A university rescue-robotics club needs a tracked robot with an arm for indoor search exercises and competitions. One driver steers it by radio through doorways, over rubble and up stairs. It looks for people, opens doors and fetches small objects. The arenas are dry and dusty.

The robot must turn on a stair landing and pass a narrow door. It must work a door lever 1.05 m above the floor and hold a drink bottle. Students carry it, repair it between runs and change its batteries by hand. After an emergency stop, by button or radio, the robot and its arm must stay where they are while the computer keeps running.

The maker is a small workshop with lathes, mills, saws, presses, welding and plastic printers. Its suppliers cast, mould, forge, extrude, cut, fold, grind, coat and cut gears. Ordinary drives, bearings and electronics can be bought.

| Target | Value |
|---|---|
| Volume | 2 a year |
| Parts cost | at most €45,000 each, with no tooling to write off |
| Mass | at most 75 kg, a lift for three people |
| Width | at most 600 mm |
| Length, everything movable raised | at most 850 mm |
| Speed on the flat | at least 0.8 m/s |
| Stairs | 40°, 200 mm risers, up and down |
| Drop | 200 mm, without damage |
| Arm load | 1.5 kg, held 1.2 m from the arm's base |
| Grip | objects up to 80 mm across |
| Driver's main view | at least 0.5 m above the floor |
| Supply | 24 V; 2 hours at a mean 200 W |
| Battery change | no tools |
| Emergency stop | drive power off; robot and arm hold still |

## Design

**What the stairs and the arm ask for**

I budget 58 kg for the robot. A first sum of the pieces comes nearer 66 kg, so I size the drives for 67 kg with payload. On a 40° stair the weight pulls back with 67 × 9.81 × sin 40° = 422 N. Belts sliding on their rails, at a friction of 0.2, add about 101 N. The tracks must therefore pull some 523 N.

The other hard case is the arm stretched level with 1.5 kg in the hand. I estimate 84 N m at the shoulder, 50 N m at the elbow and 5.0 N m at the wrist. These need testing.

**Getting over the first riser**

A plain track with 630 mm between axles would fit the length limit and always span two nosings, which lie 311 mm apart. But its nose stands only 105 mm high at the axle, and the riser is 200 mm. Larger wheels would need axles above 200 mm and would lift the whole robot.

I keep the axles 539.5 mm apart and put a swinging tracked flipper on each corner. Raised, the robot is about 750 mm long. Stretched out, the axles and tips span about 1,137 mm, enough for three nosings. Two flippers would save two servos, but four support the robot at both ends, up and down.

**Using the space inside the belts**

The hull is a channel, 110 mm wide over its two 6 mm aluminium walls, with bays that reach into the track loops. Each bay holds a battery 76 mm deep. Both batteries abreast in the channel, beside the electronics, would widen the robot from 507 to about 659 mm, beyond the limit. One behind the other, they would still add 76 mm.

Walls, floor and deck are laser-cut aluminium, which suits two robots a year. Castings would need patterns. Polyethylene rails carry the belts. The cleats stand 15 mm high at a 40 mm pitch. Each is welded on by a foot 10 mm wide, one belt pitch, so the belt can bend beneath it.

**Driving the tracks**

Each side has a 350 W motor with a 26:1 gearhead and a 2:1 chain: 0.6 × 26 × 2 × 0.8 = 25 N m. At the 89.1 mm pitch radius the two tracks pull 560 N, against the 523 N needed. At 5,600 rpm the robot does 1.0 m/s.

The wheel hub runs on two 45 × 68 mm bearings on a hollow stub axle of 7075 aluminium. The flipper shaft passes through that axle, so the flipper servo stays in the hull and no cable crosses the joint.

**A flipper that gives way**

If the robot stands on four flippers, each tip carries 164 N at 299 mm, or 49 N m. A 44.7 N m servo through a 2:1 chain gives 85 N m after losses. A landing can exceed that, so the large sprocket sits in a slip clutch: 2 linings × 0.35 × 5,000 N × 28.4 mm = 99 N m. A home switch finds zero again after a slip.

The 20 mm shaft is 42CrMo4. The chain pinion has a bearing on each side, so its pull does not load the servo.

The pulleys and flipper rails are printed in nylon powder. They need teeth, grooves and hollow backs, and moulds for eight or sixteen pieces of a kind per year would break the cost aim.

**Folding a long arm over a short hull**

Two equal links would need about 632 mm each for this reach. With the hand, the outer one would fold to 883 mm, longer than the robot may be. Three links of 380, 378 and 505 mm leave 756 mm.

The links are 40 × 40 × 2 mm aluminium tube; the middle one ends in a solid blade, 26 × 16 mm. In the upper arm, counting only the top and bottom walls, 84 N m gives 84,000 / 2,890 = 29 MPa, against a yield strength of about 170 MPa.

**Four strong joints and a light wrist**

Finished actuators would be quicker to fit, but the cost aim favours buying reducer sets and frameless motors and turning the housings here.

| Axis | Needed, N m | Available, N m |
|---|---|---|
| Turret, arm stretched backward, on a 40° slope | about 62 | 87 |
| Shoulder | 84 | 87 |
| Elbow | 50 | 52 |
| Second elbow | below the elbow's 50 | 52 |
| Forearm roll, wrist bent | 5.0 to 5.2 | 5.1 |
| Wrist pitch | 5.0 level, about 5.2 tipped down | 5.1 |

The gear sets limit the four large joints; their motors could give 0.87 × 160 × 0.65 = 90 N m and 0.54 × 160 × 0.65 = 56 N m. The hand sits 46 mm above the wrist's axis, which adds about 0.2 N m when it tips down. Hand roll carries its load near its axis and uses the same 5.1 N m servo. With the arm stretched backward, the shoulder's offset of 117 mm raises the tilting moment at the turret to about 96 N m. That puts about 2 × 96 / 0.052 = 3.7 kN on a crossed roller bearing rated at 10.6 kN.

A 1 N m brake on each large joint's rotor holds 160 N m at the output. The turret's pedestal stands on an 8 mm plate screwed into the edges of both hull walls, so the 3 mm deck does not carry the arm.

Two geared fingers open to 99 mm at the tip pads. At the rated 3 N m each, a finger presses with 28 N at the V, 108 mm from its pivot. With rubber friction of 0.5, the pair holds 28 N against the payload's 15 N.

**Power, stop and cables**

Two 24 V, 12 Ah packs hold 576 Wh; the run needs 400 Wh. Power electronics stand on a 3 mm belly plate, which cools them and comes off from below.

The stop button and radio receiver act in series on a contactor. It cuts the drives and closes the six brakes on tracks and large joints. The computer and mast stay on.

A flipper can lie across a battery door, and flat packs can't move it. So the computer is to count the charge, for which the power board still needs a current sensor. With 144 Wh left it warns the driver, and from 58 Wh it stops the tracks, but only on level ground. Even at 24 × 50 = 1,200 W, the main switch's limit, the 86 Wh between last 86 / 1,200 = 0.072 hours, over 4 minutes. Swinging all four flippers clear takes about 4 × 200 W × 5 s = 1.1 Wh.

The turret winds its cables into a gutter over ±170°. Slack loops bridge the elbows and wrist. A slip ring lets the hand turn endlessly.

**Building and mending it**

Each side's drives and wheels are built up on its inner wall. The sides are then joined by floor, end plates and deck, with the turret joint already on the deck. The belly plate follows, then belts, batteries and flippers, then turret and arm from shoulder to hand.

Idle axles slide 2 mm each way to tension the main belts. They are clamped from outside through the wheels. Retensioning later means removing that flipper's outer plate and the side cover, behind which the flipper's chain is reset. Whether students manage this between runs is to be tried.

**Check against the brief**

- Volume: met; no piece needs a mould or casting pattern.
- Cost: not costed; the parts must be priced against €45,000 before release. Laser-cut plates, printed nylon and component gear sets serve it.
- Mass: 58 kg budget, about 66 kg by estimate, without the brakes, stronger arm drives, flipper disconnects and handles still to be added; to be weighed with them against 75 kg. Three people also need handles to lift it by, which must be added.
- Width: met, 507 mm over the flipper screws.
- Length: met, about 754 mm over the tracks with the idle axles fully out. The slack cables behind the shoulder may stand out slightly further.
- Stair landing: turning on the spot sweeps about √(754² + 507²) = 909 mm with the arm folded inside. The club must still tell me the landing's size.
- Speed: met by calculation, 1.0 m/s.
- Stairs: 560 N against 523 N; to be tested. The 37 N in hand carry 37 × 67 / 523 = 4.7 kg more, so the pull must be worked out again with all the added parts.
- Drop: to be tested. The clutches protect the flipper drives only.
- Arm load: missed in some wrist positions. The V reaches 1,370 mm from the turret axis. Shoulder and elbow have only 3 to 4% in hand, and wrist pitch and forearm roll can run about 2% over their rating. Before release those two need stronger servos, and shoulder and elbow must be sized again to carry them and the brakes of wrist and gripper; the arm is to be tested.
- Grip: the opening is met, 99 mm; the hold on the largest objects and on a drink bottle is to be tested.
- Door lever: within reach, 700 mm above the shoulder; turning it is to be tested.
- View: met, 575 mm to the main camera with the head level.
- Supply: met, 576 Wh nominal at 24 V. The tracks can use it down to 58 Wh, which leaves 518 Wh for the run's 400 Wh.
- Battery change: met, once the charge is counted, if the driver heeds the warning, which leaves over 4 minutes to reach level ground and then 58 Wh to swing the flippers clear of the doors. Missed if the packs still run flat with a flipper across a door, on a slope or because the robot is left switched on: they must then first be charged a little through the socket on the deck. To end this, the flipper drives need a disconnect worked by hand. Two thumb screws hold each door.
- Emergency stop: missed in part. Brakes hold the four large joints; the track brakes' hold on stairs is to be tested. Flippers may sink, and wrist and gripper go slack, because their servos have no brakes. Before release all eight must get spring-applied brakes, the gripper's with a hand release; their room and weight have to be worked out.

None of the changes required before release is in the model yet: it still has the present shoulder, elbow, forearm roll and wrist pitch drives, and lacks the eight servo brakes, the gripper's hand release, the flippers' disconnects, the current sensor and the handles.

Other open points: the hull is filtered but not sealed, so it must be tested in dust. Front and rear flippers can collide unless software prevents it, which must be written and tested before release. The belly's screw heads clear the floor by only 25 mm; if they catch in a trial on rubble, they must be countersunk.

design.py (build123d, millimetres) builds the pieces and their assembly, and ends with product, the parts list, where each made piece names the folder of its shop programs. Its other words: bodies: what moves as one, the first standing still; joins: how the copies of a body hold; joints: a tree, each at 0 in the pose drawn; couples: gears, screws, belts and cables; rolls: how it runs on the floor; cables: drawn only; order: each copy with the way it comes from, and how far; show: about six seconds of the product at work; along: threaded on before the wire is fixed; yearly: how many are made in a year; spec: the ratings, loads, sizes and flows of such a product; drives: what moves each axis; tools: tool points with their payload. Part 1 of 6:

FILE: design.py
"""Tracked rescue robot: two main tracks, four flippers, a seven-axis arm with a gripper, and a sensor mast.

The front is -x. Both sides of the hull are one assembly, turned half round. A side's pieces have x along the
track, y up from the axles and z outward from the middle. The arm's pieces have x along the link and z to the right.
"""
import math
from collections import defaultdict, namedtuple
from contextlib import contextmanager
from functools import cache

from build123d import *


# Belts and cleats
WHEELBASE, TAKE_UP = 539.5, 2  # the main belts are tight here; idle axles, servos and motors slide so far each way
BELT_PITCH, BELT_BACK, BELT_LAND, TOOTH_H = 10, 1, 1, 2.5  # T10 to DIN 7721
TOOTH_ROOT, TOOTH_TIP = 5.3, 3.5
RIB_W, RIB_H, RIB_PLAY = 10, 8, 0.5  # notched guide rib inside the belts, 5.5 past the teeth, and its play at each side
PULLEY_TEETH = 56
PITCH_R = PULLEY_TEETH * BELT_PITCH / (2 * math.pi)
BELT_INSIDE = BELT_LAND + TOOTH_H  # from the pitch line to the teeth's tips
MAIN_W, MAIN_Z, MAIN_TEETH, MAIN_CLEATS = 125, 122.5, 164, 41
CROWN, CROWN_R = 16, 1500  # the rails lift the top run
FLIP_W, FLIP_Z, FLIP_TEETH, FLIP_CLEATS = 44, 218.5, 101, 25
CLEAT_W, CLEAT_H, CLEAT_WALL = 26, 15, 3
CLEAT_FOOT = (10, 1)  # one pitch wide, so that the belt bends freely under a cleat
AXLE_X, AXLE_H = WHEELBASE / 2, PITCH_R + BELT_BACK + CLEAT_H

# Hull
WALL_T, SKIN_T, COVER_T = 6, 3, 2
HULL_L, HULL_H, CHANNEL_W = 660, 144, 110
WALL_IN, WALL_OUT = CHANNEL_W / 2 - WALL_T, CHANNEL_W / 2
BAY_L, BAY_OUT = 354, 182
BAY_WALL_X = (BAY_L - WALL_T) / 2
FLOOR_XS, DECK_END_X = (-300, -210, -70, 70, 210, 300), 315  # screws of floor and deck
SKID, SKID_BEND = 22, 3  # the hull's lower corners are cut back inside the belts' line, so that a step's edge passes them
RAIL_L, RAIL_W, TOP_RAIL_ZS, EDGE_RAIL_ZS = 380, 15, (86, 159), (70, 176)  # two more bottom rails flank the belt's rib
SILL_XS, SILL_L, SILL_H, SILL_HOLES = (-30, 126), 22, 12, 10  # blocks that tie floor and outer rail to the side cover, beside the battery door
FLOOR_TOP, DECK_TOP = AXLE_H - HULL_H / 2, AXLE_H + HULL_H / 2 + SKIN_T
HATCH_X, HATCH_L, HATCH_W = -155, 140, 80  # opening over the power board
STOP_X, SWITCH_X, SCANNER_X = 295, 230, -324
# Cable entries in the deck: place, hole, and each cable's offset along x and diameter
Entry = namedtuple("Entry", "at hole cables")
ARM_ENTRY, SCANNER_ENTRY = Entry((20, 34), 25, ((-5, 8), (2, 5), (7, 4))), Entry((-256, 0), 20, ((3.5, 3), (-4.5, 4)))
CHARGE_AT, STOP_AERIAL_AT = (-256, 32), (262, 32)
BELLY_L, FLOOR_WINDOW = 516, (496, 90)
BOARD_X, CONTROLLER_X, TURRET_DRIVER_X, CONTACTOR_X = -165, -10, 110, 210  # on the belly plate
POWER_PLUGS = {"left battery": (67, -21), "right battery": (67, 21), "to switch": (67, 0), "from switch": (48, 1), "from contactor": (31, 0), "charger": (47, -33),
               "track controller": (-3, -17), "left flippers": (-3, -5), "right flippers": (-3, 5), "arm": (-3, 15), "turret": (12, 25),
               "track enable": (-19, -17), "arm enable": (-19, 14), "turret enable": (-3, 25), "contactor": (-21, -6), "stop button": (-19, 4), "stop receiver": (-35, 14),
               "computer": (-35, -17), "radio": (-33, 4), "front fan": (-49, -6), "rear fan": (-49, 4), "inertial unit": (-51, 14), "computer link": (-64, 4)}
BATTERY, BATTERY_X, BATTERY_Z = (108, 120, 76), 48, 142
BATTERY_KEY, BATTERY_SOCKET, DOOR, DOOR_SCREW = 10, (-35, 112), (138, 124), (63, 50)
TRAY_X, TRAY_Z, TRAY_W, TRAY_H, TRAY_FOOT = -111, 122, 110, 128, 38

# Corner: stub axle, wheel and flipper shaft
STUB_D, STUB_WAIST, STUB_PILOT, STUB_FLANGE, STUB_FLANGE_T, STUB_PCD, STUB_END = 45, 40, 44, 76, 8, 62, 215
SLIDING_FLANGE, NUT_RING = 102, (76, 99, 6)  # an idle axle is clamped from outside, through its wheel, to a ring behind the wall
WHEEL_BEARING, WHEEL_BEARING_ZS = (45, 68, 12), (65, 198)
INBOARD_BEARING, SHAFT_BEARING, SHAFT_BEARING_ZS = (20, 37, 9), (20, 32, 7), (63, 201)
SHAFT_D, COLLAR_D, SEAL_W = 20, 22, 7
WHEEL_HUB_D, WHEEL_FLANGE, WHEEL_FLANGE_ZS, WHEEL_PCD = 74, 99, (73.5, 80), 88
PULLEY_BOSS, PULLEY_END, PULLEY_WALL, PULLEY_PIN, PULLEY_DOG = 104, 197, 2.5, (6, 24), (10, 5)
HUB_FLANGE, HUB_FLANGE_T, HUB_D, HUB_L, HUB_PILOT_D, HUB_PILOT, HUB_PCD = 56, 8, 36, 26, 30, 5, 44
HUB_Z, HUB_NOSE = 242, 23.5  # the face of a flipper's hub, and the diameter with which a hub bears on collar or bearing
KEY, KEY_TURNS = (6, 25), (0, 180)
PULLEY_BORE = WHEEL_HUB_D + 0.4
DOG_HOLE = 11  # ISO 273 medium: the hub centres the flipper's pulley, and the dogs only turn it

# A flipper's slip clutch lets go at 100 N m: two linings, friction 0.35 at a radius of 28.4, under 5 kN
CLUTCH_D, CLUTCH_FLANGE_T, CLUTCH_BODY, CLUTCH_END, CLUTCH_FLOOR = 70, 4, 32, 14, 34
BARREL_D, BARREL_PITCH, BARREL_THREAD_L, BARREL_FLATS, BARREL_BORE = 35, 1.5, 12, 30, 25
LINING_T, CLUTCH_BUSH, PRESSURE_T, HOME_LUG = 2, (35, 41, 8), 4, (40.5, 10)
DISC_SPRING, DISC_SPRING_FITTED, CLUTCH_NUT = (36, 71, 2.5), 3.5, (52, 8)  # DIN 2093 B 71, 4.5 high when free; DIN 981 KM 7
HOME_SWITCH, HOME_GAP = (25, 12, 4.5), 2.5  # after a slip, it finds the flipper's zero again

# Chains, 06B-1 to ISO 606
CHAIN_PITCH, ROLLER_D, SPROCKET_T = 9.525, 6.35, 5
TRACK_CHAIN, TRACK_CHAIN_Z = (36, 18, 76), 71  # teeth at the axle, teeth at the motor, links
FLIP_CHAIN, FLIP_CHAIN_Z = (30, 15, 50), 34.5
MOTOR_PILOT, MOTOR_PCD, MOTOR_SHAFT, MOTOR_WINDOW = 32, 45, 12, 57
MOTOR_PLATE_T, MOTOR_CLAMP_XS, MOTOR_CLAMP_Y = 5, (-36, 40), 20  # clear of sprocket and chain, and behind the battery door
SERVO_CLAMP_X, SERVO_CLAMP_Y, PINION_EARS = 12, 53, (38, 120)  # clear of servo and track chain, and behind the side cover
PINION_BEARING, BRIDGE_BEARING = (35, 47, 7), (12, 24, 6)  # one on each side of a flipper's chain pinion
PINION_PLATE, PINION_LEG, PINION_BRIDGE = (57, 6), (29, 41), (31, 8.5)  # width and thickness; from the axis; width and thickness
GUARD_Z, GUARD_T, GUARD_LEGS = 23, 2, ((-22, 55), (70, 45), (70, -45), (-22, -55))

# Flippers
IDLER_R, IDLER_W, IDLER_BEARING = 36, 43, (12, 21, 5)
PLATE_T, OUTER_PLATE_T, PLATE_GAP, PLATE_INSET = 3, 5, 47, 0.7  # the outer plate alone joins a flipper to its shaft
SPACER_D, SPACER_X = 8, 230
INNER_PLATE_BORE = PULLEY_BOSS + 4
GUIDE_FROM, GUIDE_TO, GUIDE_H, GUIDE_LIP, GUIDE_SPACERS, GUIDE_SPACER_IN = 8, 262, 23, 8, (80, 165, 248), 16
GUIDE_FENCE, GUIDE_NOTCH = 3.5, 10  # the lips stand up beside the belt, with a gap at the first two spacers
FLIP_STEP = 120 / PULLEY_TEETH  # angles at which belt teeth and pulley screws both line up
RAISED, LEVEL = 8 * FLIP_STEP, FLIP_STEP

# Arm
TURRET_X, TURRET_H, TURRET_YAW = 130, 250, -14
TURRET_PLATE, TURRET_PLATE_OFF = (160, 200, 6), 15
SHOULDER_BACK, SHOULDER_H = 117, 350
UPPER_L, MIDDLE_L, FOREARM_L = 380, 378, 505
UPPER_ANGLE, MIDDLE_ANGLE, FOREARM_ANGLE, HAND_ANGLE = 22, 132, 16, 5  # above level, looking forward
TUBE, TUBE_WALL, TUBE_TAIL = 40, 2, 33
BRACKET_T, ROOT_PLATE, NUT_PLATE = 8, (58, 34, 6), (60, 34, 6)
COLLAR_R, COLLAR_FROM, LUG_W, LUG_RIB_H, LUG_RIB_END = 43, -20, 49, 22, 90  # an elbow bracket's collar runs on into a rib at each side of its tube
BLADE_W, BLADE_T, BLADE_ROOT, BLADE_FLARE = 26, 16, 200, 12
RIVET_NUT_HOLE, RIVET_NUT_HEAD = 5, 0.8  # M3, flat head
UPPER_TUBE_END, MIDDLE_TUBE_END, FOREARM_TUBE_END = UPPER_L - 41, 278, 331
DRIVER, WRIST_DRIVER = (96, 70, 24), (68, 60, 24)
UPPER_DRIVER_X, MIDDLE_DRIVER_X, FOREARM_DRIVER_X = 102, 135, 140
UPPER_COVER, MIDDLE_COVER, FOREARM_COVER = (152, 239), (84, 270), (45, 328)
SPOUT, SPOUT_Y, SPOUT_Z = (48, 24, 20), -26, -31  # leads leave the middle cover here
COVER_W, COVER_WALL, COVER_FRONT, COVER_BACK = 80, 2, -42, 18
WINDOW_WALL = (COVER_W - DRIVER[1] - 1) / 2
HUB_BOX_X, STATUS_X, STATUS_Y, STATUS_PORT, SOCKET_XS = 245, 264, -22, -40, (205, 258, 311)
PEDESTAL_D, PEDESTAL_PCD, PEDESTAL_ANGLES = 110, 101, (25, 60, 120, 155)
BASE, BASE_XS = (150, 116, 8), (38, 53, 68)  # the pedestal's base bridges the inner walls, and is screwed into their edges
GUTTER_R, GUTTER_ZS, GUTTER_FRONT, FENCE_H = 64.5, (52, 68), -366, 44  # the cable tray, from the turret's axis and the deck
WRAP_R, WRAP_END, LOOP_X = 59.5, 149, -120  # the cables' radius in its gutter, the angle at which they leave it, and their loop's end
WEB_X, WEB_W, WEB_TOP = -64, 74, 402

# Joint drives: strain wave sets 25 and 20 with frameless motors
Drive = namedtuple("Drive", "name od ring_pcd m spline_d spline_w spline_pcd cup_l cup_d boss pilot boss_pcd cup_m pin_pcd shaft key hub_d hub_h stator gap rotor")
LARGE = Drive("Large", 92, 78, 4, 85, 10, 75, 21.8, 63.5, 40, 20, 30, 6, 34, 11, 4, 25, 5.2, 60, 43, 33)
SMALL = Drive("Small", 78, 71.5, 3, 70, 7.5, 62, 21.3, 50.8, 32, 16, 24, 5, 27, 9, 3, 21, 4.7, 50, 35, 26)
OUTPUT_D, OUTPUT_T, OUTPUT_PILOT, BRACKET_BORE = 56, 11, 20, 57
OUTPUT_SCREWS, OUTPUT_PINS = [(x, y) for x in (-19, 19) for y in (-11, 11)], [(-22, 0), (22, 0)]  # the screws are of class 12.9
TURRET_SCREWS, TURRET_PINS = OUTPUT_SCREWS + OUTPUT_PINS, [(y, x) for x, y in OUTPUT_PINS]  # the turret plate has room for two more screws
OUTPUT_PIN, OUTPUT_PIN_IN = 6, 8  # spring pins take the output's torque: their size, and their length in the hub
BEARING_SHIM, BEARING_NIP = (40.1, 50, 0.25), 0.05  # DIN 988; picked from 0.2 to 0.4, so that the measured inner ring stands 0.03 to 0.08 proud of the hub
CROSS_ROLLER, NOSE_BEARING, TAIL_BEARING = (40, 65, 10), (6, 13, 5), (8, 16, 5)
GREASE_SEAL, ROD_BUSH = (14, 22, 3), (3, 4.5, 3)  # bore, outside and length
CLAMP_T, CUP_WASHER_T, STACK, MOTOR_FLANGE_T, SPIGOT = 4, 2, 18, 6, 3
CUP_Z = OUTPUT_T + CROSS_ROLLER[2] + CLAMP_T  # the flexspline's boss
BAFFLE_Z, STACK_Z, TAIL_Z, MOTOR_L, END_PLAY = 0.5, 8, 31, 38, 0.15  # from the wave generator's back
BRAKE_D, BRAKE_L, BRAKE_PCD, BRAKE_SHAFT, BRAKE_FLAT, BRAKE_HUB = 52, 14, 44, 8, 3.5, 6.5
WINDING, PHASE_PADS = 4, ((-0.6, -1.1), (1.2, 0), (-0.6, 1.1))
ROD_D, ROD_ROOT, ENCODER_D, ENCODER_PCD, LEAD_R, HALL_ANGLE = 3, 12, 50, 36, 22, 60
MAGNET, MAGNET_CUP, MAGNET_GAP = (6, 2.5), (8, 6.5), 2.2  # the gap is to the board, and leaves 1.1 to the chip
BOARD_SPACER, CAP_STANDOFF, JOINT_CABLE, PIN_L = 2, 6, 8, 16
PCB_T = 1.6

# Servos: the output face lies on z = 0, the case behind it, off centre by "off" along -x
Servo = namedtuple("Servo", "long wide deep off horn horn_h pcd count m")
FLIP_SERVO = Servo(54, 54, 123, 0, 40, 3, 24, 6, 4)
WRIST_SERVO = Servo(42, 42, 81, 0, 28, 3, 20, 6, 3)
GRIP_SERVO = Servo(58.5, 33.5, 44, 15.5, 26, 2, 22, 8, 2.5)
MAST_SERVO = Servo(46.5, 28.5, 34, 12, 20, 2, 14, 4, 2.5)

# Wrist and hand
PLUG_L, BRIDGE_T, CHEEK_T, CHEEK_R, SADDLE_T = 20, 8, 6, 30, 4
FORK_GAP = WRIST_SERVO.deep + 2 * WRIST_SERVO.horn_h
FORK_X = FOREARM_TUBE_END + WRIST_SERVO.deep + WRIST_SERVO.horn_h
FORK_L = FOREARM_L - FORK_X
ROLL_SPACER_T, PALM_T, PALM_H, PALM_ZS = 12, 6, 70, (-48, 23)
MODULE, WHEEL_TEETH, PINION_TEETH, GEAR_W, BACKLASH = 1, 54, 18, 10, 0.16
PIVOT_X, PIVOT_Y, PIVOT_D, PIVOT_SPIGOT, PINION_X = 59.5, MODULE * WHEEL_TEETH / 2, 8, 7, 24.5
PINION_Y = math.sqrt((MODULE * (WHEEL_TEETH + PINION_TEETH) / 2) ** 2 - (PIVOT_X - PINION_X) ** 2) - PIVOT_Y
NEAR_BUSH, FAR_BUSH = (14, 16, 6, 22, 1), (8, 10, 4, 15, 1)  # the pinion's: bore, outside, length, flange, flange thickness
PINION_POSTS, PINION_POST_L, CARRIER_T = ((10.5, -9), (27, -35), (13, -36)), 15, 5  # the near bush's carrier hangs from the far hand plate
DRIVE_DISC, TANG_FLATS = (28, 3), 9  # the horn turns the pinion by two flats, and takes none of the mesh's force
FINGER_L, FINGER_W, FINGER_FACE, PAD_LS, PAD_T = 136, 20, -22, (28, 10), 3
JAW_X, JAW_W, VEE_X, VEE_DEPTH, VEE_FLANKS, VEE_R = 66, 40, 108, 9.5, (15, 40), 8.5  # the steep outer flank hooks behind a handle
SLIP_RING_D, SLIP_RING_T = 78, 3
HAND_CAMERA_Y, LAMP_X, RISER_X, RISER_H, FINGER_WEB = 77, 56, 10, 38, 4

# Mast and radio
MAST_AT, MAST, MAST_L, MAST_PAN = (26, 95), 30, 188, -32
PLUG_ROOM, BUS_SOCKET, BUS_SOCKET_X = 12, (5, 10, 2), 10  # under the two sockets in the pan servo's back
TILT_OFF = 26  # the tilt servo stands beside the pan axis
HEAD_L, HEAD_W, HEAD_TOP, HEAD_PORTS = 164, 54, 26, (-60, -30, 54)
ROUTER, ROUTER_AT = (100, 104, 28), (-122, 62)
SCANNER_H, POST_FOOT = 78, 7  # from the deck to the scanner's foot
TIE_D, TIE_SEAT, LEAD_CONE, PORT_D = 12, 6, 4, 14  # slit collars that a tie draws onto a cable, and the cone in which its cores fan out

# Screw holes, ISO 273 medium and ISO 261 coarse. Screws in metal go in with medium thread locker.
CLEARANCE = {2.5: 2.9, 3: 3.4, 4: 4.5, 5: 5.5, 6: 6.6, 8: 9}
WASHERS = {5: (5.3, 10, 1), 6: (6.4, 12, 1.6)}  # ISO 7089
RECESS = 2  # of heads under a face that wears
THREAD_PITCH = {2.5: 0.45, 3: 0.5, 4: 0.7, 5: 0.8, 6: 1, 8: 1.25}
UP, DOWN, RIGHT, LEFT, AWAY, NEAR = (0, 0, 1), (0, 0, -1), (1, 0, 0), (-1, 0, 0), (0, 1, 0), (0, -1, 0)
ON_BASE, UNDER = (Align.CENTER, Align.CENTER, Align.MIN), (Align.CENTER, Align.CENTER, Align.MAX)


# ---------------------------------------------------------------- features

# Like holes: their mouths, and the way in. kind: "clear", "sunk" or "recessed" for a screw of size d; "tap" (through) or "blind";
# "ream"; "plain"; "pin" (through) or "socket" (blind), drilled for a spring pin or rod; "thread" in a bought part.
Holes = namedtuple("Holes", "kind d depth way points")


def grid(xs, ys, zs):
    xs, ys, zs = (v if isinstance(v, (tuple, list)) else (v,) for v in (xs, ys, zs))
    return [(x, y, z) for x in xs for y in ys for z in zs]


def both(half, middle=0):
    return (middle - half, middle + half)


def polar(r, degrees):
    return (r * math.cos(math.radians(degrees)), r * math.sin(math.radians(degrees)))


def ring(count, pcd, z, x=0, y=0, start=0):
    return [(x + u, y + v, z) for u, v in (polar(pcd / 2, start + k * 360 / count) for k in range(count))]


def drill_depth(holes):
    """A blind thread is drilled two pitches deeper than it is tapped."""
    return round(holes.depth + 2 * THREAD_PITCH[holes.d], 1) if holes.kind == "blind" else holes.depth


def countersink(kind, d):
    """The mouth for an ISO 10642 head."""
    return round(2.24 * d + 2 * RECESS * (kind == "recessed"), 2)


def turned(profile):
    """The half section through (radius, z) corners; a third number is a corner's chamfer."""
    with BuildSketch(Plane.XZ) as section:
        with BuildLine():
            Polyline(*broken(profile), close=True)
        make_face()
    return section.sketch


def broken(profile):
    corners = []
    for k, (r, z, *edge) in enumerate(profile):
        for other in (profile[k - 1], profile[(k + 1) % len(profile)]) if edge else ():
            run = math.dist((r, z), other[:2])
            corners.append((r + (other[0] - r) * edge[0] / run, z + (other[1] - z) * edge[0] / run))
        corners += [] if edge else [(r, z)]
    return corners


@cache
def hole_shape(kind, d, depth, drilled):
    r = (CLEARANCE[d] if kind in ("clear", "sunk", "recessed") else d) / 2
    wall = [(r, 0), (r, -depth), (0, -depth)]
    if kind in ("sunk", "recessed"):
        wall[:1] = [(countersink(kind, d) / 2, 0), (r, r - countersink(kind, d) / 2)]
    if kind == "blind":
        core = (d - THREAD_PITCH[d]) / 2
        wall[2:] = [(core, -depth), (core, -drilled), (0, -drilled - 0.6 * core)]
    if kind == "socket":
        wall[2:] = [(0, -depth - 0.6 * r)]
    with BuildPart() as tool:
        revolve(turned([(0, 0), *wall]), Axis.Z)
    return tool.part


def mouths(holes):
    return [Plane(point, z_dir=-Vector(holes.way)).location for point in holes.points]


def drill(*patterns):
    for holes in patterns:
        with Locations(*mouths(holes)):
            add(hole_shape(holes.kind, holes.d, holes.depth, drill_depth(holes)), mode=Mode.SUBTRACT)


def hull_of(*circles):
    """The outline drawn tight round circles (x, y, r) that are given clockwise."""
    normals = tangents(circles)
    with BuildSketch() as outline:
        with BuildLine():
            for k, (x, y, r) in enumerate(circles):
                sweep = (normals[k - 1] - normals[k]) % 360
                CenterArc((x, y), r, normals[k], sweep)
                x1, y1, r1 = circles[(k + 1) % len(circles)]
                Line(Vector(x, y) + polar(r, normals[k]), Vector(x1, y1) + polar(r1, normals[k]))
        make_face()
    return outline.sketch


def tangents(circles):
    return [math.degrees(math.atan2(y1 - y0, x1 - x0) + math.acos((r0 - r1) / math.hypot(x1 - x0, y1 - y0)))
            for (x0, y0, r0), (x1, y1, r1) in zip(circles, circles[1:] + circles[:1])]


class Loop:
    """The pitch line of a belt or chain, clockwise round its wheels (x, y, r), measured in pitches from the first wheel's -x side."""

    def __init__(self, wheels, pitch, teeth=None):
        self.wheels, self.spans, normals = wheels, [], tangents(wheels)
        for k, (x, y, r) in enumerate(wheels):
            sweep, (x1, y1, r1) = (normals[k - 1] - normals[k]) % 360, wheels[(k + 1) % len(wheels)]
            run = math.sqrt((x1 - x) ** 2 + (y1 - y) ** 2 - (r1 - r) ** 2)
            self.spans += [(sweep / 360 * (teeth[k] if teeth else 2 * math.pi * r / pitch), wheels[k], normals[k - 1], sweep, 0),
                           (run / pitch, wheels[k], normals[k], 0, run)]
        self.length = sum(span[0] for span in self.spans)
        self.start = self.spans[0][0] * ((normals[-1] - 180) % 360) / self.spans[0][3]

    def at(self, s, out=0):
        """The place s pitches along and "out" outside the line, with its y pointing outward."""
        s = (s + self.start) % self.length
        for count, (x, y, r), normal, sweep, run in self.spans:
            if s <= count + 1e-9:
                normal -= sweep * s / count
                return Location(Vector(x, y) + polar(r + out, normal) + polar(run * s / count, normal - 90), (0, 0, normal - 90))
            s -= count

    def outline(self, out):
        return hull_of(*[(x, y, r + out) for x, y, r in self.wheels])


def closed_loop(r0, r1, pitches, pitch, teeth=None):
    """The loop round two wheels whose distance takes up so many pitches."""
    apart = pitches * pitch / 3
    for _ in range(12):
        loop = Loop([(0, 0, r0), (apart, 0, r1)], pitch, teeth)
        apart += (pitches - loop.length) * pitch / 2
    return loop


def sprocket_r(teeth):
    return CHAIN_PITCH / 2 / math.sin(math.pi / teeth)


MAIN_LOOP = Loop([(-AXLE_X, 0, PITCH_R), (0, PITCH_R + CROWN - CROWN_R, CROWN_R), (AXLE_X, 0, PITCH_R)], BELT_PITCH)
FLIP_LOOP = closed_loop(PITCH_R, IDLER_R + BELT_INSIDE, FLIP_TEETH, BELT_PITCH)
TRACK_CHAIN_LOOP, FLIP_CHAIN_LOOP = (closed_loop(sprocket_r(a), sprocket_r(b), links, CHAIN_PITCH, (a, b)) for a, b, links in (TRACK_CHAIN, FLIP_CHAIN))
FLIP_L = FLIP_LOOP.wheels[1][0]
MOTOR_X, SERVO_X = AXLE_X - TRACK_CHAIN_LOOP.wheels[1][0], AXLE_X - FLIP_CHAIN_LOOP.wheels[1][0]
FLIP_EDGE = Rot(0, 0, tangents(FLIP_LOOP.wheels)[0] - 90) * Pos(0, PITCH_R - BELT_INSIDE)  # along the teeth's tips of a flipper's upper run


def horn_screws(servo, kind, depth, way, z, x=0, y=0):
    return Holes(kind, servo.m, depth, way, ring(servo.count, servo.pcd, z, x, y, start=180 / servo.count))


# ---------------------------------------------------------------- hull

DRIVEN_STUB_SCREWS = Holes("clear", 5, WALL_T, UP, ring(6, STUB_PCD, 0, AXLE_X, start=30))
MOTOR_CLAMPS = Holes("clear", 5, MOTOR_PLATE_T, DOWN, grid(MOTOR_CLAMP_XS, both(MOTOR_CLAMP_Y), MOTOR_PLATE_T))
SERVO_CLAMPS = Holes("clear", 6, WALL_T, DOWN, grid(both(SERVO_CLAMP_X), both(SERVO_CLAMP_Y), 0))
GUARD_SCREWS = Holes("clear", 3, WALL_T, DOWN, [(s * (u - AXLE_X), s * v, WALL_T) for s in (1, -1) for u, v in GUARD_LEGS])
BAY_WALL_YS, END_YS, COVER_YS = (-63, 0, 63), (-38, 22, 58), both(55)
BAY_WALL_SCREWS = Holes("clear", 3, WALL_T, UP, grid(both(BAY_WALL_X), BAY_WALL_YS, 0))
STUB_SLOTS = [(x, y, CLEARANCE[5]) for x, y, _ in ring(6, WHEEL_PCD, 0, -AXLE_X, start=30)]
WIDE_SLOTS = [(-AXLE_X, 0, STUB_PILOT + 0.2), *((middle + x, y, CLEARANCE[6]) for middle in both(SERVO_X) for x, y, _ in SERVO_CLAMPS.points)]
BASE_SCREW_XS = [TURRET_X + s * x for s in (-1, 1) for x in BASE_XS]
DECK_XS = (*both(DECK_END_X), *both(BASE_XS[-1], -TURRET_X))
NARROW_WAY, EDGING_T = (99, 50, 34, 16), 1.5  # the servos' leads pass close to its edge, which is lined
CABLE_WAYS, WAY_R = ((-89, 0, 28, 104), NARROW_WAY, (0, 49, 116, 26), (0, -49, 116, 26)), 5  # middle and size; their corners
INNER_WALL_HOLES = [DRIVEN_STUB_SCREWS, GUARD_SCREWS, BAY_WALL_SCREWS, Holes("tap", 5, WALL_T, DOWN, [(MOTOR_X + x, y, WALL_T) for x, y, _ in MOTOR_CLAMPS.points]),
                    Holes("blind", 3, 10, NEAR, grid([s * x for s in (-1, 1) for x in (*BASE_SCREW_XS, DECK_END_X)], HULL_H / 2, WALL_T / 2)),
                    Holes("blind", 3, 8, AWAY, grid(FLOOR_XS, -HULL_H / 2, WALL_T / 2)),
                    Holes("blind", 3, 8, LEFT, grid(HULL_L / 2, END_YS, WALL_T / 2)), Holes("blind", 3, 8, RIGHT, grid(-HULL_L / 2, END_YS, WALL_T / 2))]


def take_up_slot(x, y, d):
    with BuildSketch() as slot:
        with Locations((x, y)):
            SlotCenterToCenter(2 * TAKE_UP, d)
    return slot.sketch


def make_inner_wall():
    with BuildPart() as wall:
        with BuildSketch() as outline:
            Rectangle(HULL_L, HULL_H)
            chamfer(outline.vertices().group_by(Axis.Y)[0], SKID)
            fillet(outline.vertices().group_by(Axis.Y)[1], SKID_BEND + 1)
            with Locations((AXLE_X, 0)):
                Circle(STUB_PILOT / 2, mode=Mode.SUBTRACT)
            add([take_up_slot(*slot) for slot in STUB_SLOTS + WIDE_SLOTS], mode=Mode.SUBTRACT)
            with Locations(*grid(both(SERVO_X), 0, 0)):  # a servo's frame slides here
                RectangleRounded(FLIP_SERVO.long + 2 * TAKE_UP + 1, FLIP_SERVO.wide + 0.4, 1, mode=Mode.SUBTRACT)
            with Locations(*grid(both(MOTOR_X), 0, 0)):  # both track motors reach through
                Circle(MOTOR_WINDOW / 2, mode=Mode.SUBTRACT)
            for x, y, long, high in CABLE_WAYS:
                with Locations((x, y)):
                    RectangleRounded(long, high, WAY_R, mode=Mode.SUBTRACT)
        extrude(amount=WALL_T)
        drill(*INNER_WALL_HOLES)
    return wall.part


MOTOR_SCREWS = Holes("clear", 5, MOTOR_PLATE_T, DOWN, ring(4, MOTOR_PCD, MOTOR_PLATE_T, start=45))


def make_motor_plate():  # slides on the wall with its motor, until the chain has 3 of slack
    with BuildPart() as plate:
        with BuildSketch():
            with Locations((sum(MOTOR_CLAMP_XS) / 2, 0)):
                RectangleRounded(MOTOR_CLAMP_XS[1] - MOTOR_CLAMP_XS[0] + 20, 2 * MOTOR_CLAMP_Y + 16, 4)
            Circle(MOTOR_PILOT / 2 + 0.1, mode=Mode.SUBTRACT)
            add([take_up_slot(x, y, CLEARANCE[5]) for x, y, _ in MOTOR_CLAMPS.points], mode=Mode.SUBTRACT)
        extrude(amount=MOTOR_PLATE_T)
        drill(MOTOR_SCREWS)
    return plate.part


BAY_W = BAY_OUT - WALL_OUT
BOTTOM_RAIL_ZS = (EDGE_RAIL_ZS[0], *both((RIB_W + RAIL_W) / 2 + RIB_PLAY, MAIN_Z), EDGE_RAIL_ZS[1])
BAY_WALL_HOLES = [Holes("blind", 3, 8, RIGHT, grid(0, BAY_WALL_YS, WALL_T / 2)), Holes("blind", 3, 8, LEFT, grid(BAY_W, COVER_YS, WALL_T / 2)),
                  *(Holes("blind", 3, 10, (0, -s, 0), grid([z - WALL_OUT for z in zs], s * HULL_H / 2, WALL_T / 2)) for s, zs in ((-1, BOTTOM_RAIL_ZS), (1, TOP_RAIL_ZS)))]


def make_bay_wall(chain):
    with BuildPart() as wall:
        with BuildSketch():
            Rectangle(BAY_W, HULL_H, align=(Align.MIN, Align.CENTER))
            if chain:
                with Locations(*grid(TRACK_CHAIN_Z - WALL_OUT, both(43), 0)):  # the chain's two runs
                    RectangleRounded(19, 18, 3, mode=Mode.SUBTRACT)
        extrude(amount=WALL_T)
        drill(*BAY_WALL_HOLES)
    return wall.part


def hull_plan():
    with BuildSketch() as plan:
        Rectangle(HULL_L, CHANNEL_W)
        Rectangle(BAY_L, 2 * BAY_OUT)
        fillet([v for v in plan.vertices() if abs(v.X) < BAY_L and abs(v.Y) < CHANNEL_W and abs(v.X) < HULL_L / 2], 3)
    return plan.sketch


def driver_screws(kind, depth, way, x, z, size=DRIVER):
    return Holes(kind, 3, depth, way, grid(both(size[0] / 2 - 10, x), both(12), z))


def on_both_sides(points):
    """Points (x, z) of the left side, and the same on the right one, as (x, y) of deck and floor."""
    return [(s * x, -s * z) for s in (1, -1) for x, z in points]


def under_rails(kind, xs, zs):
    return Holes(kind, 3, SKIN_T, UP, [(x, y, 0) for x, y in on_both_sides([(x, z) for x in xs for z in zs])])


WALL_YS = both(WALL_OUT - WALL_T / 2)
FLOOR_SCREWS, BELLY_SCREWS = (Holes("clear", 3, SKIN_T, UP, grid([x for x in FLOOR_XS if (abs(x) < BELLY_L / 2) == belly], WALL_YS, 0)) for belly in (False, True))
POWER_BOARD, POWER_BOARD_HOLES = (150, 84), grid(both(70), both(37), 0)
STANDOFF_SCREWS = Holes("clear", 3, SKIN_T, UP, [(BOARD_X + x, y, 0) for x, y, _ in POWER_BOARD_HOLES])
BATTERY_TRAY_FEET, TRAY_FEET = grid(both(45, BATTERY_X), 0, BATTERY_Z - 46), grid(TRAY_X + 22, 0, both(34, TRAY_Z))  # between the rails
FLOOR_TAPS = Holes("tap", 3, SKIN_T, UP, [(x, y, 0) for x, y in on_both_sides([(x, z) for x, _, z in BATTERY_TRAY_FEET + TRAY_FEET])])
FLOOR_HOLES = [FLOOR_SCREWS, BELLY_SCREWS, FLOOR_TAPS, under_rails("clear", both(BAY_WALL_X), BOTTOM_RAIL_ZS),
               under_rails("tap", SILL_XS, BOTTOM_RAIL_ZS[:-1]), under_rails("clear", SILL_XS, BOTTOM_RAIL_ZS[-1:])]
BELLY_HOLES = [BELLY_SCREWS, STANDOFF_SCREWS, Holes("tap", 3, SKIN_T, UP, grid(both(26, CONTACTOR_X), 0, 0)),
               *(driver_screws("tap", SKIN_T, UP, x, 0) for x in (CONTROLLER_X, TURRET_DRIVER_X))]


def make_floor():
    with BuildPart() as floor:
        with BuildSketch():
            add(hull_plan())
            Rectangle(HULL_L - 2 * SKID - 1, HULL_L, mode=Mode.INTERSECT)
            RectangleRounded(*FLOOR_WINDOW, 3, mode=Mode.SUBTRACT)
        extrude(amount=SKIN_T)
        drill(*FLOOR_HOLES)
    return floor.part


def make_belly_plate():  # the drivers' heat sink; it comes off between the tracks, with the power electrics on it
    with BuildPart() as belly:
        with BuildSketch():
            RectangleRounded(BELLY_L, CHANNEL_W, 6)
        extrude(amount=SKIN_T)
        drill(*BELLY_HOLES)
    return belly.part


DECK_SCREWS = Holes("clear", 3, SKIN_T, DOWN, grid(DECK_XS, WALL_YS, SKIN_T))
PEDESTAL_POINTS = [polar(PEDESTAL_PCD / 2, s * angle) for s in (-1, 1) for angle in PEDESTAL_ANGLES]
PEDESTAL_SCREWS = Holes("clear", 4, SKIN_T, UP, [(TURRET_X + x, y, 0) for x, y in PEDESTAL_POINTS])
HATCH_SCREWS = Holes("clear", 3, COVER_T, DOWN, grid((-66, 0, 66), both(HATCH_W / 2 + 4.5), COVER_T))
POST_SCREWS = Holes("clear", 3, POST_FOOT, DOWN, grid((14, 44), both(30), POST_FOOT))
GUTTER_SCREWS = Holes("clear", 3, SKIN_T, DOWN, grid((GUTTER_FRONT - 6, -175, -84), both(45), SKIN_T))
REAR_CAMERA_Y = 48  # above the axles, on the tail plate
SWITCH_CUT = (22, 44)
DECK_HOLES = [DECK_SCREWS, PEDESTAL_SCREWS, Holes("clear", 3, SKIN_T, UP, grid(BASE_SCREW_XS, WALL_YS, 0)), under_rails("clear", both(BAY_WALL_X), TOP_RAIL_ZS),
              Holes("tap", 3, SKIN_T, UP, [(HATCH_X + x, y, 0) for x, y, _ in HATCH_SCREWS.points] + [(SCANNER_X + x, y, 0) for x, y, _ in POST_SCREWS.points]
                    + [(TURRET_X + x, y, 0) for x, y, _ in GUTTER_SCREWS.points])]


def make_deck():
    with BuildPart() as deck:
        with BuildSketch():
            add(hull_plan())
            with Locations((TURRET_X, 0)):
                Circle(LARGE.od / 2 + 0.4, mode=Mode.SUBTRACT)
            with Locations((HATCH_X, 0)):
                RectangleRounded(HATCH_L, HATCH_W, 8, mode=Mode.SUBTRACT)
            with Locations((STOP_X, 0)):  # IEC 60947-5-1 panel hole
                Circle(22.5 / 2, mode=Mode.SUBTRACT)
            with Locations((SWITCH_X, 0)):
                Rectangle(*SWITCH_CUT, mode=Mode.SUBTRACT)
            for at, d in (ARM_ENTRY[:2], SCANNER_ENTRY[:2], (CHARGE_AT, 12.3), (STOP_AERIAL_AT, 12.3)):
                with Locations(at):
                    Circle(d / 2, mode=Mode.SUBTRACT)
        extrude(amount=SKIN_T)
        drill(*DECK_HOLES)
    return deck.part


def make_hatch():
    with BuildPart() as hatch:
        with BuildSketch():
            RectangleRounded(HATCH_L + 12, HATCH_W + 17, 6)
        extrude(amount=COVER_T)
        drill(HATCH_SCREWS)
    return hatch.part


FAN, FAN_Y, FILTER_T = 50, -15, 3
END_SCREWS = Holes("clear", 3, SKIN_T, DOWN, grid(WALL_YS, END_YS, SKIN_T))
FAN_SCREWS = Holes("clear", 3, SKIN_T, DOWN, grid(both(20), both(20, FAN_Y), SKIN_T))
END_CAMERA_SCREWS = Holes("clear", 3, SKIN_T, DOWN, [(u, REAR_CAMERA_Y + u, SKIN_T) for u in both(12)])
TENSION_Z = WALL_OUT + STUB_FLANGE_T / 2
TENSION_SCREW = Holes("clear", 4, SKIN_T, DOWN, [(TENSION_Z, 0, SKIN_T)])  # draws an idle axle toward the plate, to 350 N in each run of the belt
END_PLATE_HOLES = [END_SCREWS, FAN_SCREWS, END_CAMERA_SCREWS, TENSION_SCREW]


END_PLATE_W, SKID_ANGLE, SKID_Y = CHANNEL_W + 4, 45, SKID - HULL_H / 2
SKID_L, SKID_SETBACK = math.hypot(SKID, SKID), SKID_BEND * math.tan(math.radians(SKID_ANGLE / 2))


def end_plate_face(low):
    with BuildSketch() as face:
        with Locations((0, low)):
            Rectangle(END_PLATE_W, HULL_H / 2 + SKIN_T - low, align=(Align.CENTER, Align.MIN))
        Rectangle(TENSION_Z + 6, 24, align=(Align.MIN, Align.CENTER))  # ear for the tension screw
        fillet([v for v in face.vertices() if v.Y > low + 1], 3)
        for y, long in ((-16, 26), (-8, 42), (0, 46), (8, 42), (16, 26)):  # fan grille
            with Locations((0, FAN_Y + y)):
                SlotOverall(long, 4.5, mode=Mode.SUBTRACT)
        with Locations((0, REAR_CAMERA_Y)):  # the camera's lens, which stays behind the belts' line
            Circle(9.5, mode=Mode.SUBTRACT)
    return face.sketch


def make_end_plate():
    bend = Axis((0, SKID_Y + SKID_SETBACK, -SKID_BEND), RIGHT)
    with BuildPart() as plate:
        extrude(end_plate_face(bend.position.Y), SKIN_T)
        edge = plate.faces().sort_by(Axis.Y)[0]
        revolve(edge, bend, SKID_ANGLE)
        extrude(edge.rotate(bend, SKID_ANGLE), SKID_L - SKID_SETBACK)  # the skid
        drill(*END_PLATE_HOLES)
    return plate.part


SIDE_COVER_SCREWS = Holes("clear", 3, COVER_T, DOWN, grid(both(BAY_WALL_X), COVER_YS, COVER_T))
SILL_PLACES = [Pos(x, -HULL_H / 2, BAY_OUT - SILL_H / 2) * Rot(0, 180 * (x < BATTERY_X), 0) for x in SILL_XS]
SILL_BLOCK_HOLES = [Holes("tap", 3, SILL_H, AWAY, [(0, 0, 0)]), Holes("tap", 4, SILL_H, DOWN, [(SILL_HOLES, SILL_H / 2, SILL_H / 2)])]
SILL_SCREWS = Holes("clear", 4, COVER_T, DOWN, [(*tuple((at * Pos(SILL_HOLES, SILL_H / 2)).position)[:2], COVER_T) for at in SILL_PLACES])
DOOR_AT = (BATTERY_X, (DOOR[1] - HULL_H) / 2)
DOOR_SCREWS = Holes("clear", 3, COVER_T, DOWN, [(s * DOOR_SCREW[0], -s * DOOR_SCREW[1], COVER_T) for s in (-1, 1)])


def make_side_cover():  # also the beam that carries the floor's outer edge; it ends above the outer rail
    with BuildPart() as cover:
        with BuildSketch() as outline:
            add(MAIN_LOOP.outline(-BELT_INSIDE - 2))
            with Locations((0, 0.3 - SKIN_T - HULL_H / 2)):
                Rectangle(2 * (AXLE_X - 55), 4 * PITCH_R, align=(Align.CENTER, Align.MIN), mode=Mode.INTERSECT)
            with Locations(*grid(both(AXLE_X), 0, 0)):
                Circle(PITCH_R + 2, mode=Mode.SUBTRACT)
            fillet([v for v in outline.vertices() if abs(v.X) > AXLE_X - 56], 1)
            with Locations((BATTERY_X, DOOR[1] - HULL_H / 2 + 1.5)):  # the door stands free of it
                RectangleRounded(DOOR[0] + 1, 2 * DOOR[1], 3.5, align=(Align.CENTER, Align.MAX), mode=Mode.SUBTRACT)
        extrude(amount=COVER_T)
        drill(SIDE_COVER_SCREWS, SILL_SCREWS)
    return cover.part


def make_sill_block():
    with BuildPart() as block:
        with Locations((SILL_HOLES / 2, SILL_H / 2)):
            Box(SILL_L, SILL_H, SILL_H)
        drill(*SILL_BLOCK_HOLES)
    return block.part


def make_battery_door():  # lies flush in the side cover, and is free once the front flipper is swung up
    with BuildPart() as door:
        with BuildSketch():
            RectangleRounded(*DOOR, 3)
        extrude(amount=COVER_T)
        drill(DOOR_SCREWS)
    return door.part


RAIL_H = round(PITCH_R - BELT_INSIDE - HULL_H / 2 - SKIN_T - 0.2, 1)
TOP_RAIL_END = 15
RAIL_END_SCREWS, RAIL_MIDDLE_SCREWS = (Holes("recessed", 3, RAIL_H, NEAR, grid(xs, RAIL_H, RAIL_W / 2)) for xs in (both(BAY_WALL_X), SILL_XS))
TOP_RAIL_SCREWS = Holes("sunk", 3, TOP_RAIL_END, NEAR, grid(both(BAY_WALL_X), TOP_RAIL_END, RAIL_W / 2))


def make_bottom_rail():
    with BuildPart() as rail:
        with BuildSketch() as side:
            Rectangle(RAIL_L, RAIL_H, align=(Align.CENTER, Align.MIN))
            fillet(side.vertices().group_by(Axis.Y)[-1], 8)
        extrude(amount=RAIL_W)
        drill(RAIL_END_SCREWS, RAIL_MIDDLE_SCREWS)
    return rail.part


def make_top_rail():
    with BuildPart() as rail:
        with BuildSketch() as side:
            Rectangle(RAIL_L, TOP_RAIL_END, align=(Align.CENTER, Align.MIN))
            fillet(side.vertices().group_by(Axis.Y)[-1], 8)
            with BuildLine():
                crown = SagittaArc((-160, TOP_RAIL_END), (160, TOP_RAIL_END), RAIL_H + CROWN - TOP_RAIL_END)
                Line(crown @ 1, crown @ 0)
            make_face()
        extrude(amount=RAIL_W)
        drill(TOP_RAIL_SCREWS)
    return rail.part


TRAY_WALL = 2
TRAY_LUG, PLUG_BOSS = 3, 9
BATTERY_TRAY_SCREWS = Holes("clear", 3, TRAY_LUG, NEAR, [(x - BATTERY_X, TRAY_LUG, z - BATTERY_Z) for x, _, z in BATTERY_TRAY_FEET])
DOOR_INSERTS = Holes("plain", 4, 6, DOWN, [(x, y + DOOR[1] / 2, BAY_OUT - BATTERY_Z) for x, y, _ in DOOR_SCREWS.points])
PLUG_SEAT = Pos(BATTERY_SOCKET[0], BATTERY_SOCKET[1] + TRAY_WALL, -BATTERY[2] / 2 - PLUG_BOSS - 0.3)
XT60, BATTERY_PLUG_SCREWS = (16, 8.2), Holes("plain", 3.2, 2.5, UP, grid(both(12.5), 0, -2.5))


def battery_section(play):
    """One corner is cut off, so that a pack goes in one way only."""
    with BuildSketch() as section:
        Rectangle(BATTERY[0] + play, BATTERY[1] + play, align=(Align.CENTER, Align.MIN))
        chamfer(section.vertices().sort_by_distance(BATTERY)[0], BATTERY_KEY)
    return section.sketch


def make_battery_tray():  # open toward the door; the pack slides onto the plug in its back
    long, high, deep = (v + 0.6 for v in BATTERY)
    with BuildPart() as tray:
        with Locations((0, 0, -1)):
            Box(long + 2 * TRAY_WALL, high + 2 * TRAY_WALL, deep + TRAY_WALL, align=(Align.CENTER, Align.MIN, Align.CENTER))
        with Locations((0, 0, -46)):
            Box(long + 2 * TRAY_WALL, TRAY_LUG, 13, align=(Align.CENTER, Align.MIN, Align.CENTER))
        with Locations(*DOOR_INSERTS.points):
            Box(2 * (DOOR_SCREW[0] - long / 2 - 1), 16, 9, align=UNDER)
        with Locations(PLUG_SEAT):
            Box(36, 14, PLUG_BOSS - 1, align=ON_BASE)
            Box(XT60[0] + 0.6, XT60[1] + 0.6, PLUG_BOSS + 1, align=ON_BASE, mode=Mode.SUBTRACT)
        extrude(Pos(0, TRAY_WALL) * battery_section(0.6), deep / 2, both=True, mode=Mode.SUBTRACT)
        with BuildSketch(Plane.XY.offset(-deep / 2)):  # air to the pack, and a key's way to the motor plate's screws
            with Locations((0, 54)):
                RectangleRounded(long - 10, 88, 4)
        extrude(amount=-TRAY_WALL, mode=Mode.SUBTRACT)
        with BuildSketch(Plane.YZ):
            with Locations((TRAY_WALL + high / 2, 0)):
                RectangleRounded(high - 30, deep - 26, 8)
        extrude(amount=long, both=True, mode=Mode.SUBTRACT)
        drill(BATTERY_TRAY_SCREWS, DOOR_INSERTS, Holes("plain", 2.3, PLUG_BOSS, UP, [(PLUG_SEAT * Pos(x, 0, 0)).position for x, _, _ in BATTERY_PLUG_SCREWS.points]))
    return tray.part


TRAY_T, TRAY_BEND, TRAY_MIDDLE = 2, 3, 70
TRAY_FOOT_SCREWS = Holes("clear", 3, TRAY_T, DOWN, [(x - TRAY_X, z - TRAY_Z, TRAY_T) for x, _, z in TRAY_FEET])
TRAY_UNIT_SCREWS = Holes("clear", 3, TRAY_T, RIGHT, grid(0, both(40), both(40, TRAY_MIDDLE)))
TRAY_WINDOW = (56, 70)

def make_electronics_tray():
    with BuildPart() as tray:
        with BuildSketch(Plane.XZ) as section:
            Rectangle(TRAY_FOOT, TRAY_T, align=Align.MIN)
            Rectangle(TRAY_T, TRAY_H, align=Align.MIN)
            fillet(section.vertices().sort_by_distance((TRAY_T, TRAY_T))[0], TRAY_BEND)
            fillet(section.vertices().sort_by_distance((0, 0))[0], TRAY_BEND + TRAY_T)
        extrude(amount=TRAY_W / 2, both=True)
        with BuildSketch(Plane.YZ):
            with Locations((0, TRAY_MIDDLE)):
                RectangleRounded(*TRAY_WINDOW, 8)
        extrude(amount=TRAY_T, mode=Mode.SUBTRACT)
        drill(TRAY_FOOT_SCREWS, TRAY_UNIT_SCREWS)
    return tray.part


# ---------------------------------------------------------------- corners

def stub_profile(flange_d):
    (near, far), (inner, outer), wide, (_, large, long) = WHEEL_BEARING_ZS, SHAFT_BEARING_ZS, WHEEL_BEARING[2], INBOARD_BEARING
    r, seat, foot, flange, mouth = STUB_D / 2 - 0.005, SHAFT_BEARING[1] / 2, WALL_IN + 0.5, WALL_OUT + STUB_FLANGE_T, large / 2 + 1
    return [(mouth, foot, 0.5), (STUB_PILOT / 2 - 0.015, foot, 0.5), (STUB_PILOT / 2 - 0.015, WALL_OUT), (flange_d / 2, WALL_OUT, 0.5),
            (flange_d / 2, flange, 0.5), (25, flange), (25, near), (r, near), (r, near + wide + 1), (STUB_WAIST / 2, near + wide + 10),
            (STUB_WAIST / 2, far - 10), (r, far - 1), (r, STUB_END, 1), (seat, STUB_END, 0.5), (seat, outer), (15, outer),
            (15, inner + long), (large / 2, inner + long), (large / 2, inner - 1), (mouth, inner - 3)]


CIRCLIP_GROOVE = (42.5, WHEEL_BEARING_ZS[1] + WHEEL_BEARING[2], 1.85)  # DIN 471, 45 x 1.75
STUB_HOLES = [Holes("tap", 5, STUB_FLANGE_T, DOWN, ring(6, STUB_PCD, WALL_OUT + STUB_FLANGE_T, start=30))]
STUB_CLAMPS = Holes("clear", 5, STUB_FLANGE_T, DOWN, ring(6, WHEEL_PCD, WALL_OUT + STUB_FLANGE_T, start=30))
SLIDING_STUB_HOLES = [STUB_CLAMPS, Holes("blind", 4, 16, RIGHT, [(-SLIDING_FLANGE / 2, 0, TENSION_Z)])]
NUT_RING_HOLES = Holes("tap", 5, NUT_RING[2], UP, ring(6, WHEEL_PCD, 0, start=30))


def stub_axle(flange_d, holes):
    d, z, wide = CIRCLIP_GROOVE
    with BuildPart() as stub:
        revolve(turned(stub_profile(flange_d)), Axis.Z)
        revolve(turned([(d / 2, z), (d, z), (d, z + wide), (d / 2, z + wide)]), Axis.Z, mode=Mode.SUBTRACT)
        drill(*holes)
    return stub.part


def make_stub_axle():
    return stub_axle(STUB_FLANGE, STUB_HOLES)


def make_sliding_stub_axle():
    return stub_axle(SLIDING_FLANGE, SLIDING_STUB_HOLES)


def make_nut_ring():
    with BuildPart() as nuts:
        add(make_sleeve(*NUT_RING))
        drill(NUT_RING_HOLES)
    return nuts.part


def wheel_hub_profile():
    (near, far), (low, high), (_, seat, wide) = WHEEL_BEARING_ZS, WHEEL_FLANGE_ZS, WHEEL_BEARING
    r, tight = WHEEL_HUB_D / 2 - 0.1, seat / 2 - 0.015
    return [(tight, near, 0.5), (r, near, 0.5), (r, low), (WHEEL_FLANGE / 2, low, 0.5), (WHEEL_FLANGE / 2, high, 0.5), (r, high),
            (r, far + wide, 1), (tight, far + wide, 0.5), (tight, far), (seat / 2 - 1.5, far), (seat / 2 - 1.5, near + wide), (tight, near + wide)]


WHEEL_FLANGE_T, FLIP_PULLEY_WEB, TIE_M = WHEEL_FLANGE_ZS[1] - WHEEL_FLANGE_ZS[0], 5.5, 6


def wheel_holes(kind, d, depth, z, count, start):
    return Holes(kind, d, depth, UP, ring(count, WHEEL_PCD, z, start=start))


def key_ways(depth, z):
    """A long key reaches an idle axle's screws through hub and pulleys."""
    return wheel_holes("plain", 9, depth, z, 6, 30)


def tie_holes(kind, d, depth, z):
    """Three long screws draw both pulleys onto the hub's flange."""
    return wheel_holes(kind, d, depth, z, 3, 60)


def sprocket_holes(kind, depth, z):
    return wheel_holes(kind, 5, depth, z, 6, 15)


WHEEL_PINS = wheel_holes("pin", PULLEY_PIN[0], WHEEL_FLANGE_T, WHEEL_FLANGE_ZS[0], 3, 0)  # take the torque from flange to pulley
WHEEL_HUB_HOLES = [WHEEL_PINS, sprocket_holes("tap", WHEEL_FLANGE_T, WHEEL_FLANGE_ZS[0]), tie_holes("tap", TIE_M, WHEEL_FLANGE_T, WHEEL_FLANGE_ZS[0]),
                   key_ways(WHEEL_FLANGE_T, WHEEL_FLANGE_ZS[0])]


def make_wheel_hub():
    with BuildPart() as hub:
        revolve(turned(wheel_hub_profile()), Axis.Z)
        drill(*WHEEL_HUB_HOLES)
    return hub.part


PULLEY_R, GROOVE_R = PITCH_R - BELT_LAND - 0.1, PITCH_R - BELT_LAND - RIB_H - 0.3
TOOTH_GAP_R = PULLEY_R - TOOTH_H - 0.1


def pulley_rim():
    """The toothed rim's section, with a gap on the x axis."""
    play = 0.5
    with BuildSketch() as rim:
        Circle(PULLEY_R)
        with PolarLocations(TOOTH_GAP_R, PULLEY_TEETH):
            Polygon((0, -TOOTH_TIP / 2 - play), (TOOTH_H + 0.3, -TOOTH_ROOT / 2 - play), (TOOTH_H + 0.3, TOOTH_ROOT / 2 + play), (0, TOOTH_TIP / 2 + play),
                    align=None, mode=Mode.SUBTRACT)
        Circle(TOOTH_GAP_R - PULLEY_WALL, mode=Mode.SUBTRACT)
    return rim.sketch


def pulley_spokes(count, start):
    with BuildSketch() as spokes:
        with PolarLocations(0, count, start):
            Rectangle(TOOTH_GAP_R - 1, PULLEY_WALL, align=(Align.MIN, Align.CENTER))
        Circle(PULLEY_BORE / 2 + PULLEY_WALL)
        Circle(PULLEY_BORE / 2, mode=Mode.SUBTRACT)
        with PolarLocations(WHEEL_HUB_D / 2 + 0.86, count, start):  # crush ribs seat it on the hub
            Circle(1)
    return spokes.sketch


def rim_band(z, inner, outer, half):
    return turned([(inner, z - half), (outer, z - half), (outer, z + half), (inner, z + half)])


def rib_groove(z, r):
    return rim_band(z, r, PITCH_R, RIB_W / 2 + RIB_PLAY)


def groove_band(z):
    """The rim is thick only round the groove."""
    with BuildPart() as band:
        revolve(rim_band(z, GROOVE_R - PULLEY_WALL, TOOTH_GAP_R - 0.5, RIB_W / 2 + RIB_PLAY + PULLEY_WALL), Axis.Z)
    return band.part


def make_main_pulley():
    start, end = WHEEL_FLANGE_ZS[1], MAIN_Z + MAIN_W / 2
    with BuildPart() as pulley:
        with BuildSketch(Plane.XY.offset(start)):
            add(pulley_rim())
            add(pulley_spokes(6, 0))
            with PolarLocations(WHEEL_PCD / 2, 6):
                Circle(6)
        extrude(amount=end - start)
        with BuildSketch(Plane.XY.offset(end)):  # passes through the flipper's inner plate
            Circle(PULLEY_BOSS / 2)
            Circle(PULLEY_BORE / 2, mode=Mode.SUBTRACT)
        extrude(amount=PULLEY_END - end)
        with Locations(*ring(3, WHEEL_PCD, PULLEY_END)):  # dogs turn the flipper's pulley
            Cylinder(PULLEY_DOG[0] / 2, PULLEY_DOG[1], align=ON_BASE)
        add(groove_band(MAIN_Z))
        revolve(rib_groove(MAIN_Z, GROOVE_R), Axis.Z, mode=Mode.SUBTRACT)
        drill(key_ways(PULLEY_END - start, start), tie_holes("plain", TIE_M + 1, PULLEY_END - start, start), wheel_holes("socket", PULLEY_PIN[0], PULLEY_PIN[1] - 4, start, 3, 0))
    return pulley.part


FLIP_PULLEY_W = 2 * (FLIP_Z - PULLEY_END)
TIE_SCREWS = tie_holes("clear", TIE_M, FLIP_PULLEY_WEB, PULLEY_END)


def make_flipper_pulley():
    with BuildPart() as pulley:
        with BuildSketch(Plane.XY.offset(PULLEY_END)):
            add(pulley_rim())
            add(pulley_spokes(12, 15))
        extrude(amount=FLIP_PULLEY_W)
        with BuildSketch(Plane.XY.offset(PULLEY_END)):
            Circle(PULLEY_BOSS / 2)
            Circle(PULLEY_BORE / 2, mode=Mode.SUBTRACT)
        extrude(amount=FLIP_PULLEY_WEB)
        add(groove_band(FLIP_Z))
        revolve(rib_groove(FLIP_Z, GROOVE_R), Axis.Z, mode=Mode.SUBTRACT)
        drill(TIE_SCREWS, key_ways(FLIP_PULLEY_W, PULLEY_END), wheel_holes("plain", DOG_HOLE, FLIP_PULLEY_WEB, PULLEY_END, 3, 0),
              tie_holes("plain", WASHERS[TIE_M][1] + 0.4, FLIP_PULLEY_W, PULLEY_END + FLIP_PULLEY_WEB))
    return pulley.part


def toothed(tooth, teeth, first=0):
    return Face(Wire([edge.rotate(Axis.Z, first + k * 360 / teeth) for k in range(teeth) for edge in tooth.edges()]))


def sprocket_outline(teeth):
    """ISO 606 tooth form, with a gap on the x axis."""
    r, seat, flank = sprocket_r(teeth), 0.51 * ROLLER_D, 0.12 * ROLLER_D * (teeth + 2)
    tip_r, half = r + 1.9, 70 - 45 / teeth
    end, centre = Vector(r, 0) + polar(seat, 180 - half), Vector(r, 0) + polar(seat + flank, 180 - half)
    turn = math.atan2(centre.Y, centre.X) - math.acos((centre.length ** 2 + tip_r ** 2 - flank ** 2) / (2 * centre.length * tip_r))
    tip = Vector(polar(tip_r, math.degrees(turn)))
    with BuildLine(mode=Mode.PRIVATE) as gap:
        RadiusArc((tip.X, -tip.Y), (end.X, -end.Y), -flank)
        ThreePointArc((end.X, -end.Y), (r - seat, 0), end)
        RadiusArc(end, tip, -flank)
        Line(tip, Vector(tip.X, -tip.Y).rotate(Axis.Z, 360 / teeth))
    return toothed(gap, teeth)


def plate_sprocket(teeth, bore, *holes):
    with BuildPart() as sprocket:
        with BuildSketch():
            add(sprocket_outline(teeth))
            Circle(bore / 2, mode=Mode.SUBTRACT)
        extrude(amount=SPROCKET_T)
        drill(*holes)
    return sprocket.part


TRACK_SPROCKET_SCREWS = sprocket_holes("clear", SPROCKET_T, 0)
TRACK_SPROCKET_HOLES = [TRACK_SPROCKET_SCREWS, tie_holes("clear", TIE_M, SPROCKET_T, 0)]  # with room for the tie screws' tips
PINION_SCREWS = horn_screws(FLIP_SERVO, "clear", SPROCKET_T, UP, 0)
PINION_PINS = Holes("pin", 3, SPROCKET_T, UP, ring(2, FLIP_SERVO.pcd, 0))


def make_track_sprocket():
    return plate_sprocket(TRACK_CHAIN[0], WHEEL_HUB_D + 0.1, *TRACK_SPROCKET_HOLES)


def make_flipper_sprocket():  # lies between the clutch's linings
    return plate_sprocket(FLIP_CHAIN[0], CLUTCH_BUSH[1] + 0.2)


def make_servo_sprocket():
    return plate_sprocket(FLIP_CHAIN[1], BRIDGE_BEARING[0] + 0.3, PINION_SCREWS, PINION_PINS)


HORN_SPACER_L = WALL_OUT - FLIP_SERVO.horn_h - FLIP_CHAIN_Z - SPROCKET_T / 2
PINION_PLATE_Z, PINION_BRIDGE_Z = WALL_IN - PINION_PLATE[1], FLIP_CHAIN_Z - 7.5 - PINION_BRIDGE[1]
HORN_SPACER_HOLES = [horn_screws(FLIP_SERVO, "clear", HORN_SPACER_L, DOWN, HORN_SPACER_L), PINION_PINS._replace(depth=HORN_SPACER_L)]


def horn_spacer_profile():
    face, small, large = FLIP_CHAIN_Z + SPROCKET_T / 2, BRIDGE_BEARING[0] / 2 - 0.005, PINION_BEARING[0] / 2 - 0.005
    tip, shoulder = PINION_BRIDGE_Z + 0.5 - face, PINION_PLATE_Z + PINION_BEARING[2] - face
    return [(0, tip), (small, tip, 0.5), (small, 0), (large, 0, 0.5), (large, shoulder), (large + 1.5, shoulder), (large + 1.5, HORN_SPACER_L, 0.3), (0, HORN_SPACER_L)]


def make_horn_spacer():  # the pinion's shaft: its two bearings take the chain's pull, and the servo only the torque
    with BuildPart() as spacer:
        revolve(turned(horn_spacer_profile()), Axis.Z)
        drill(*HORN_SPACER_HOLES)
    return spacer.part


PINION_SEAT, BRIDGE_SEAT, PINION_BRIDGE_H = PINION_BEARING[1] - 0.02, BRIDGE_BEARING[1] - 0.02, PINION_PLATE_Z - PINION_BRIDGE_Z
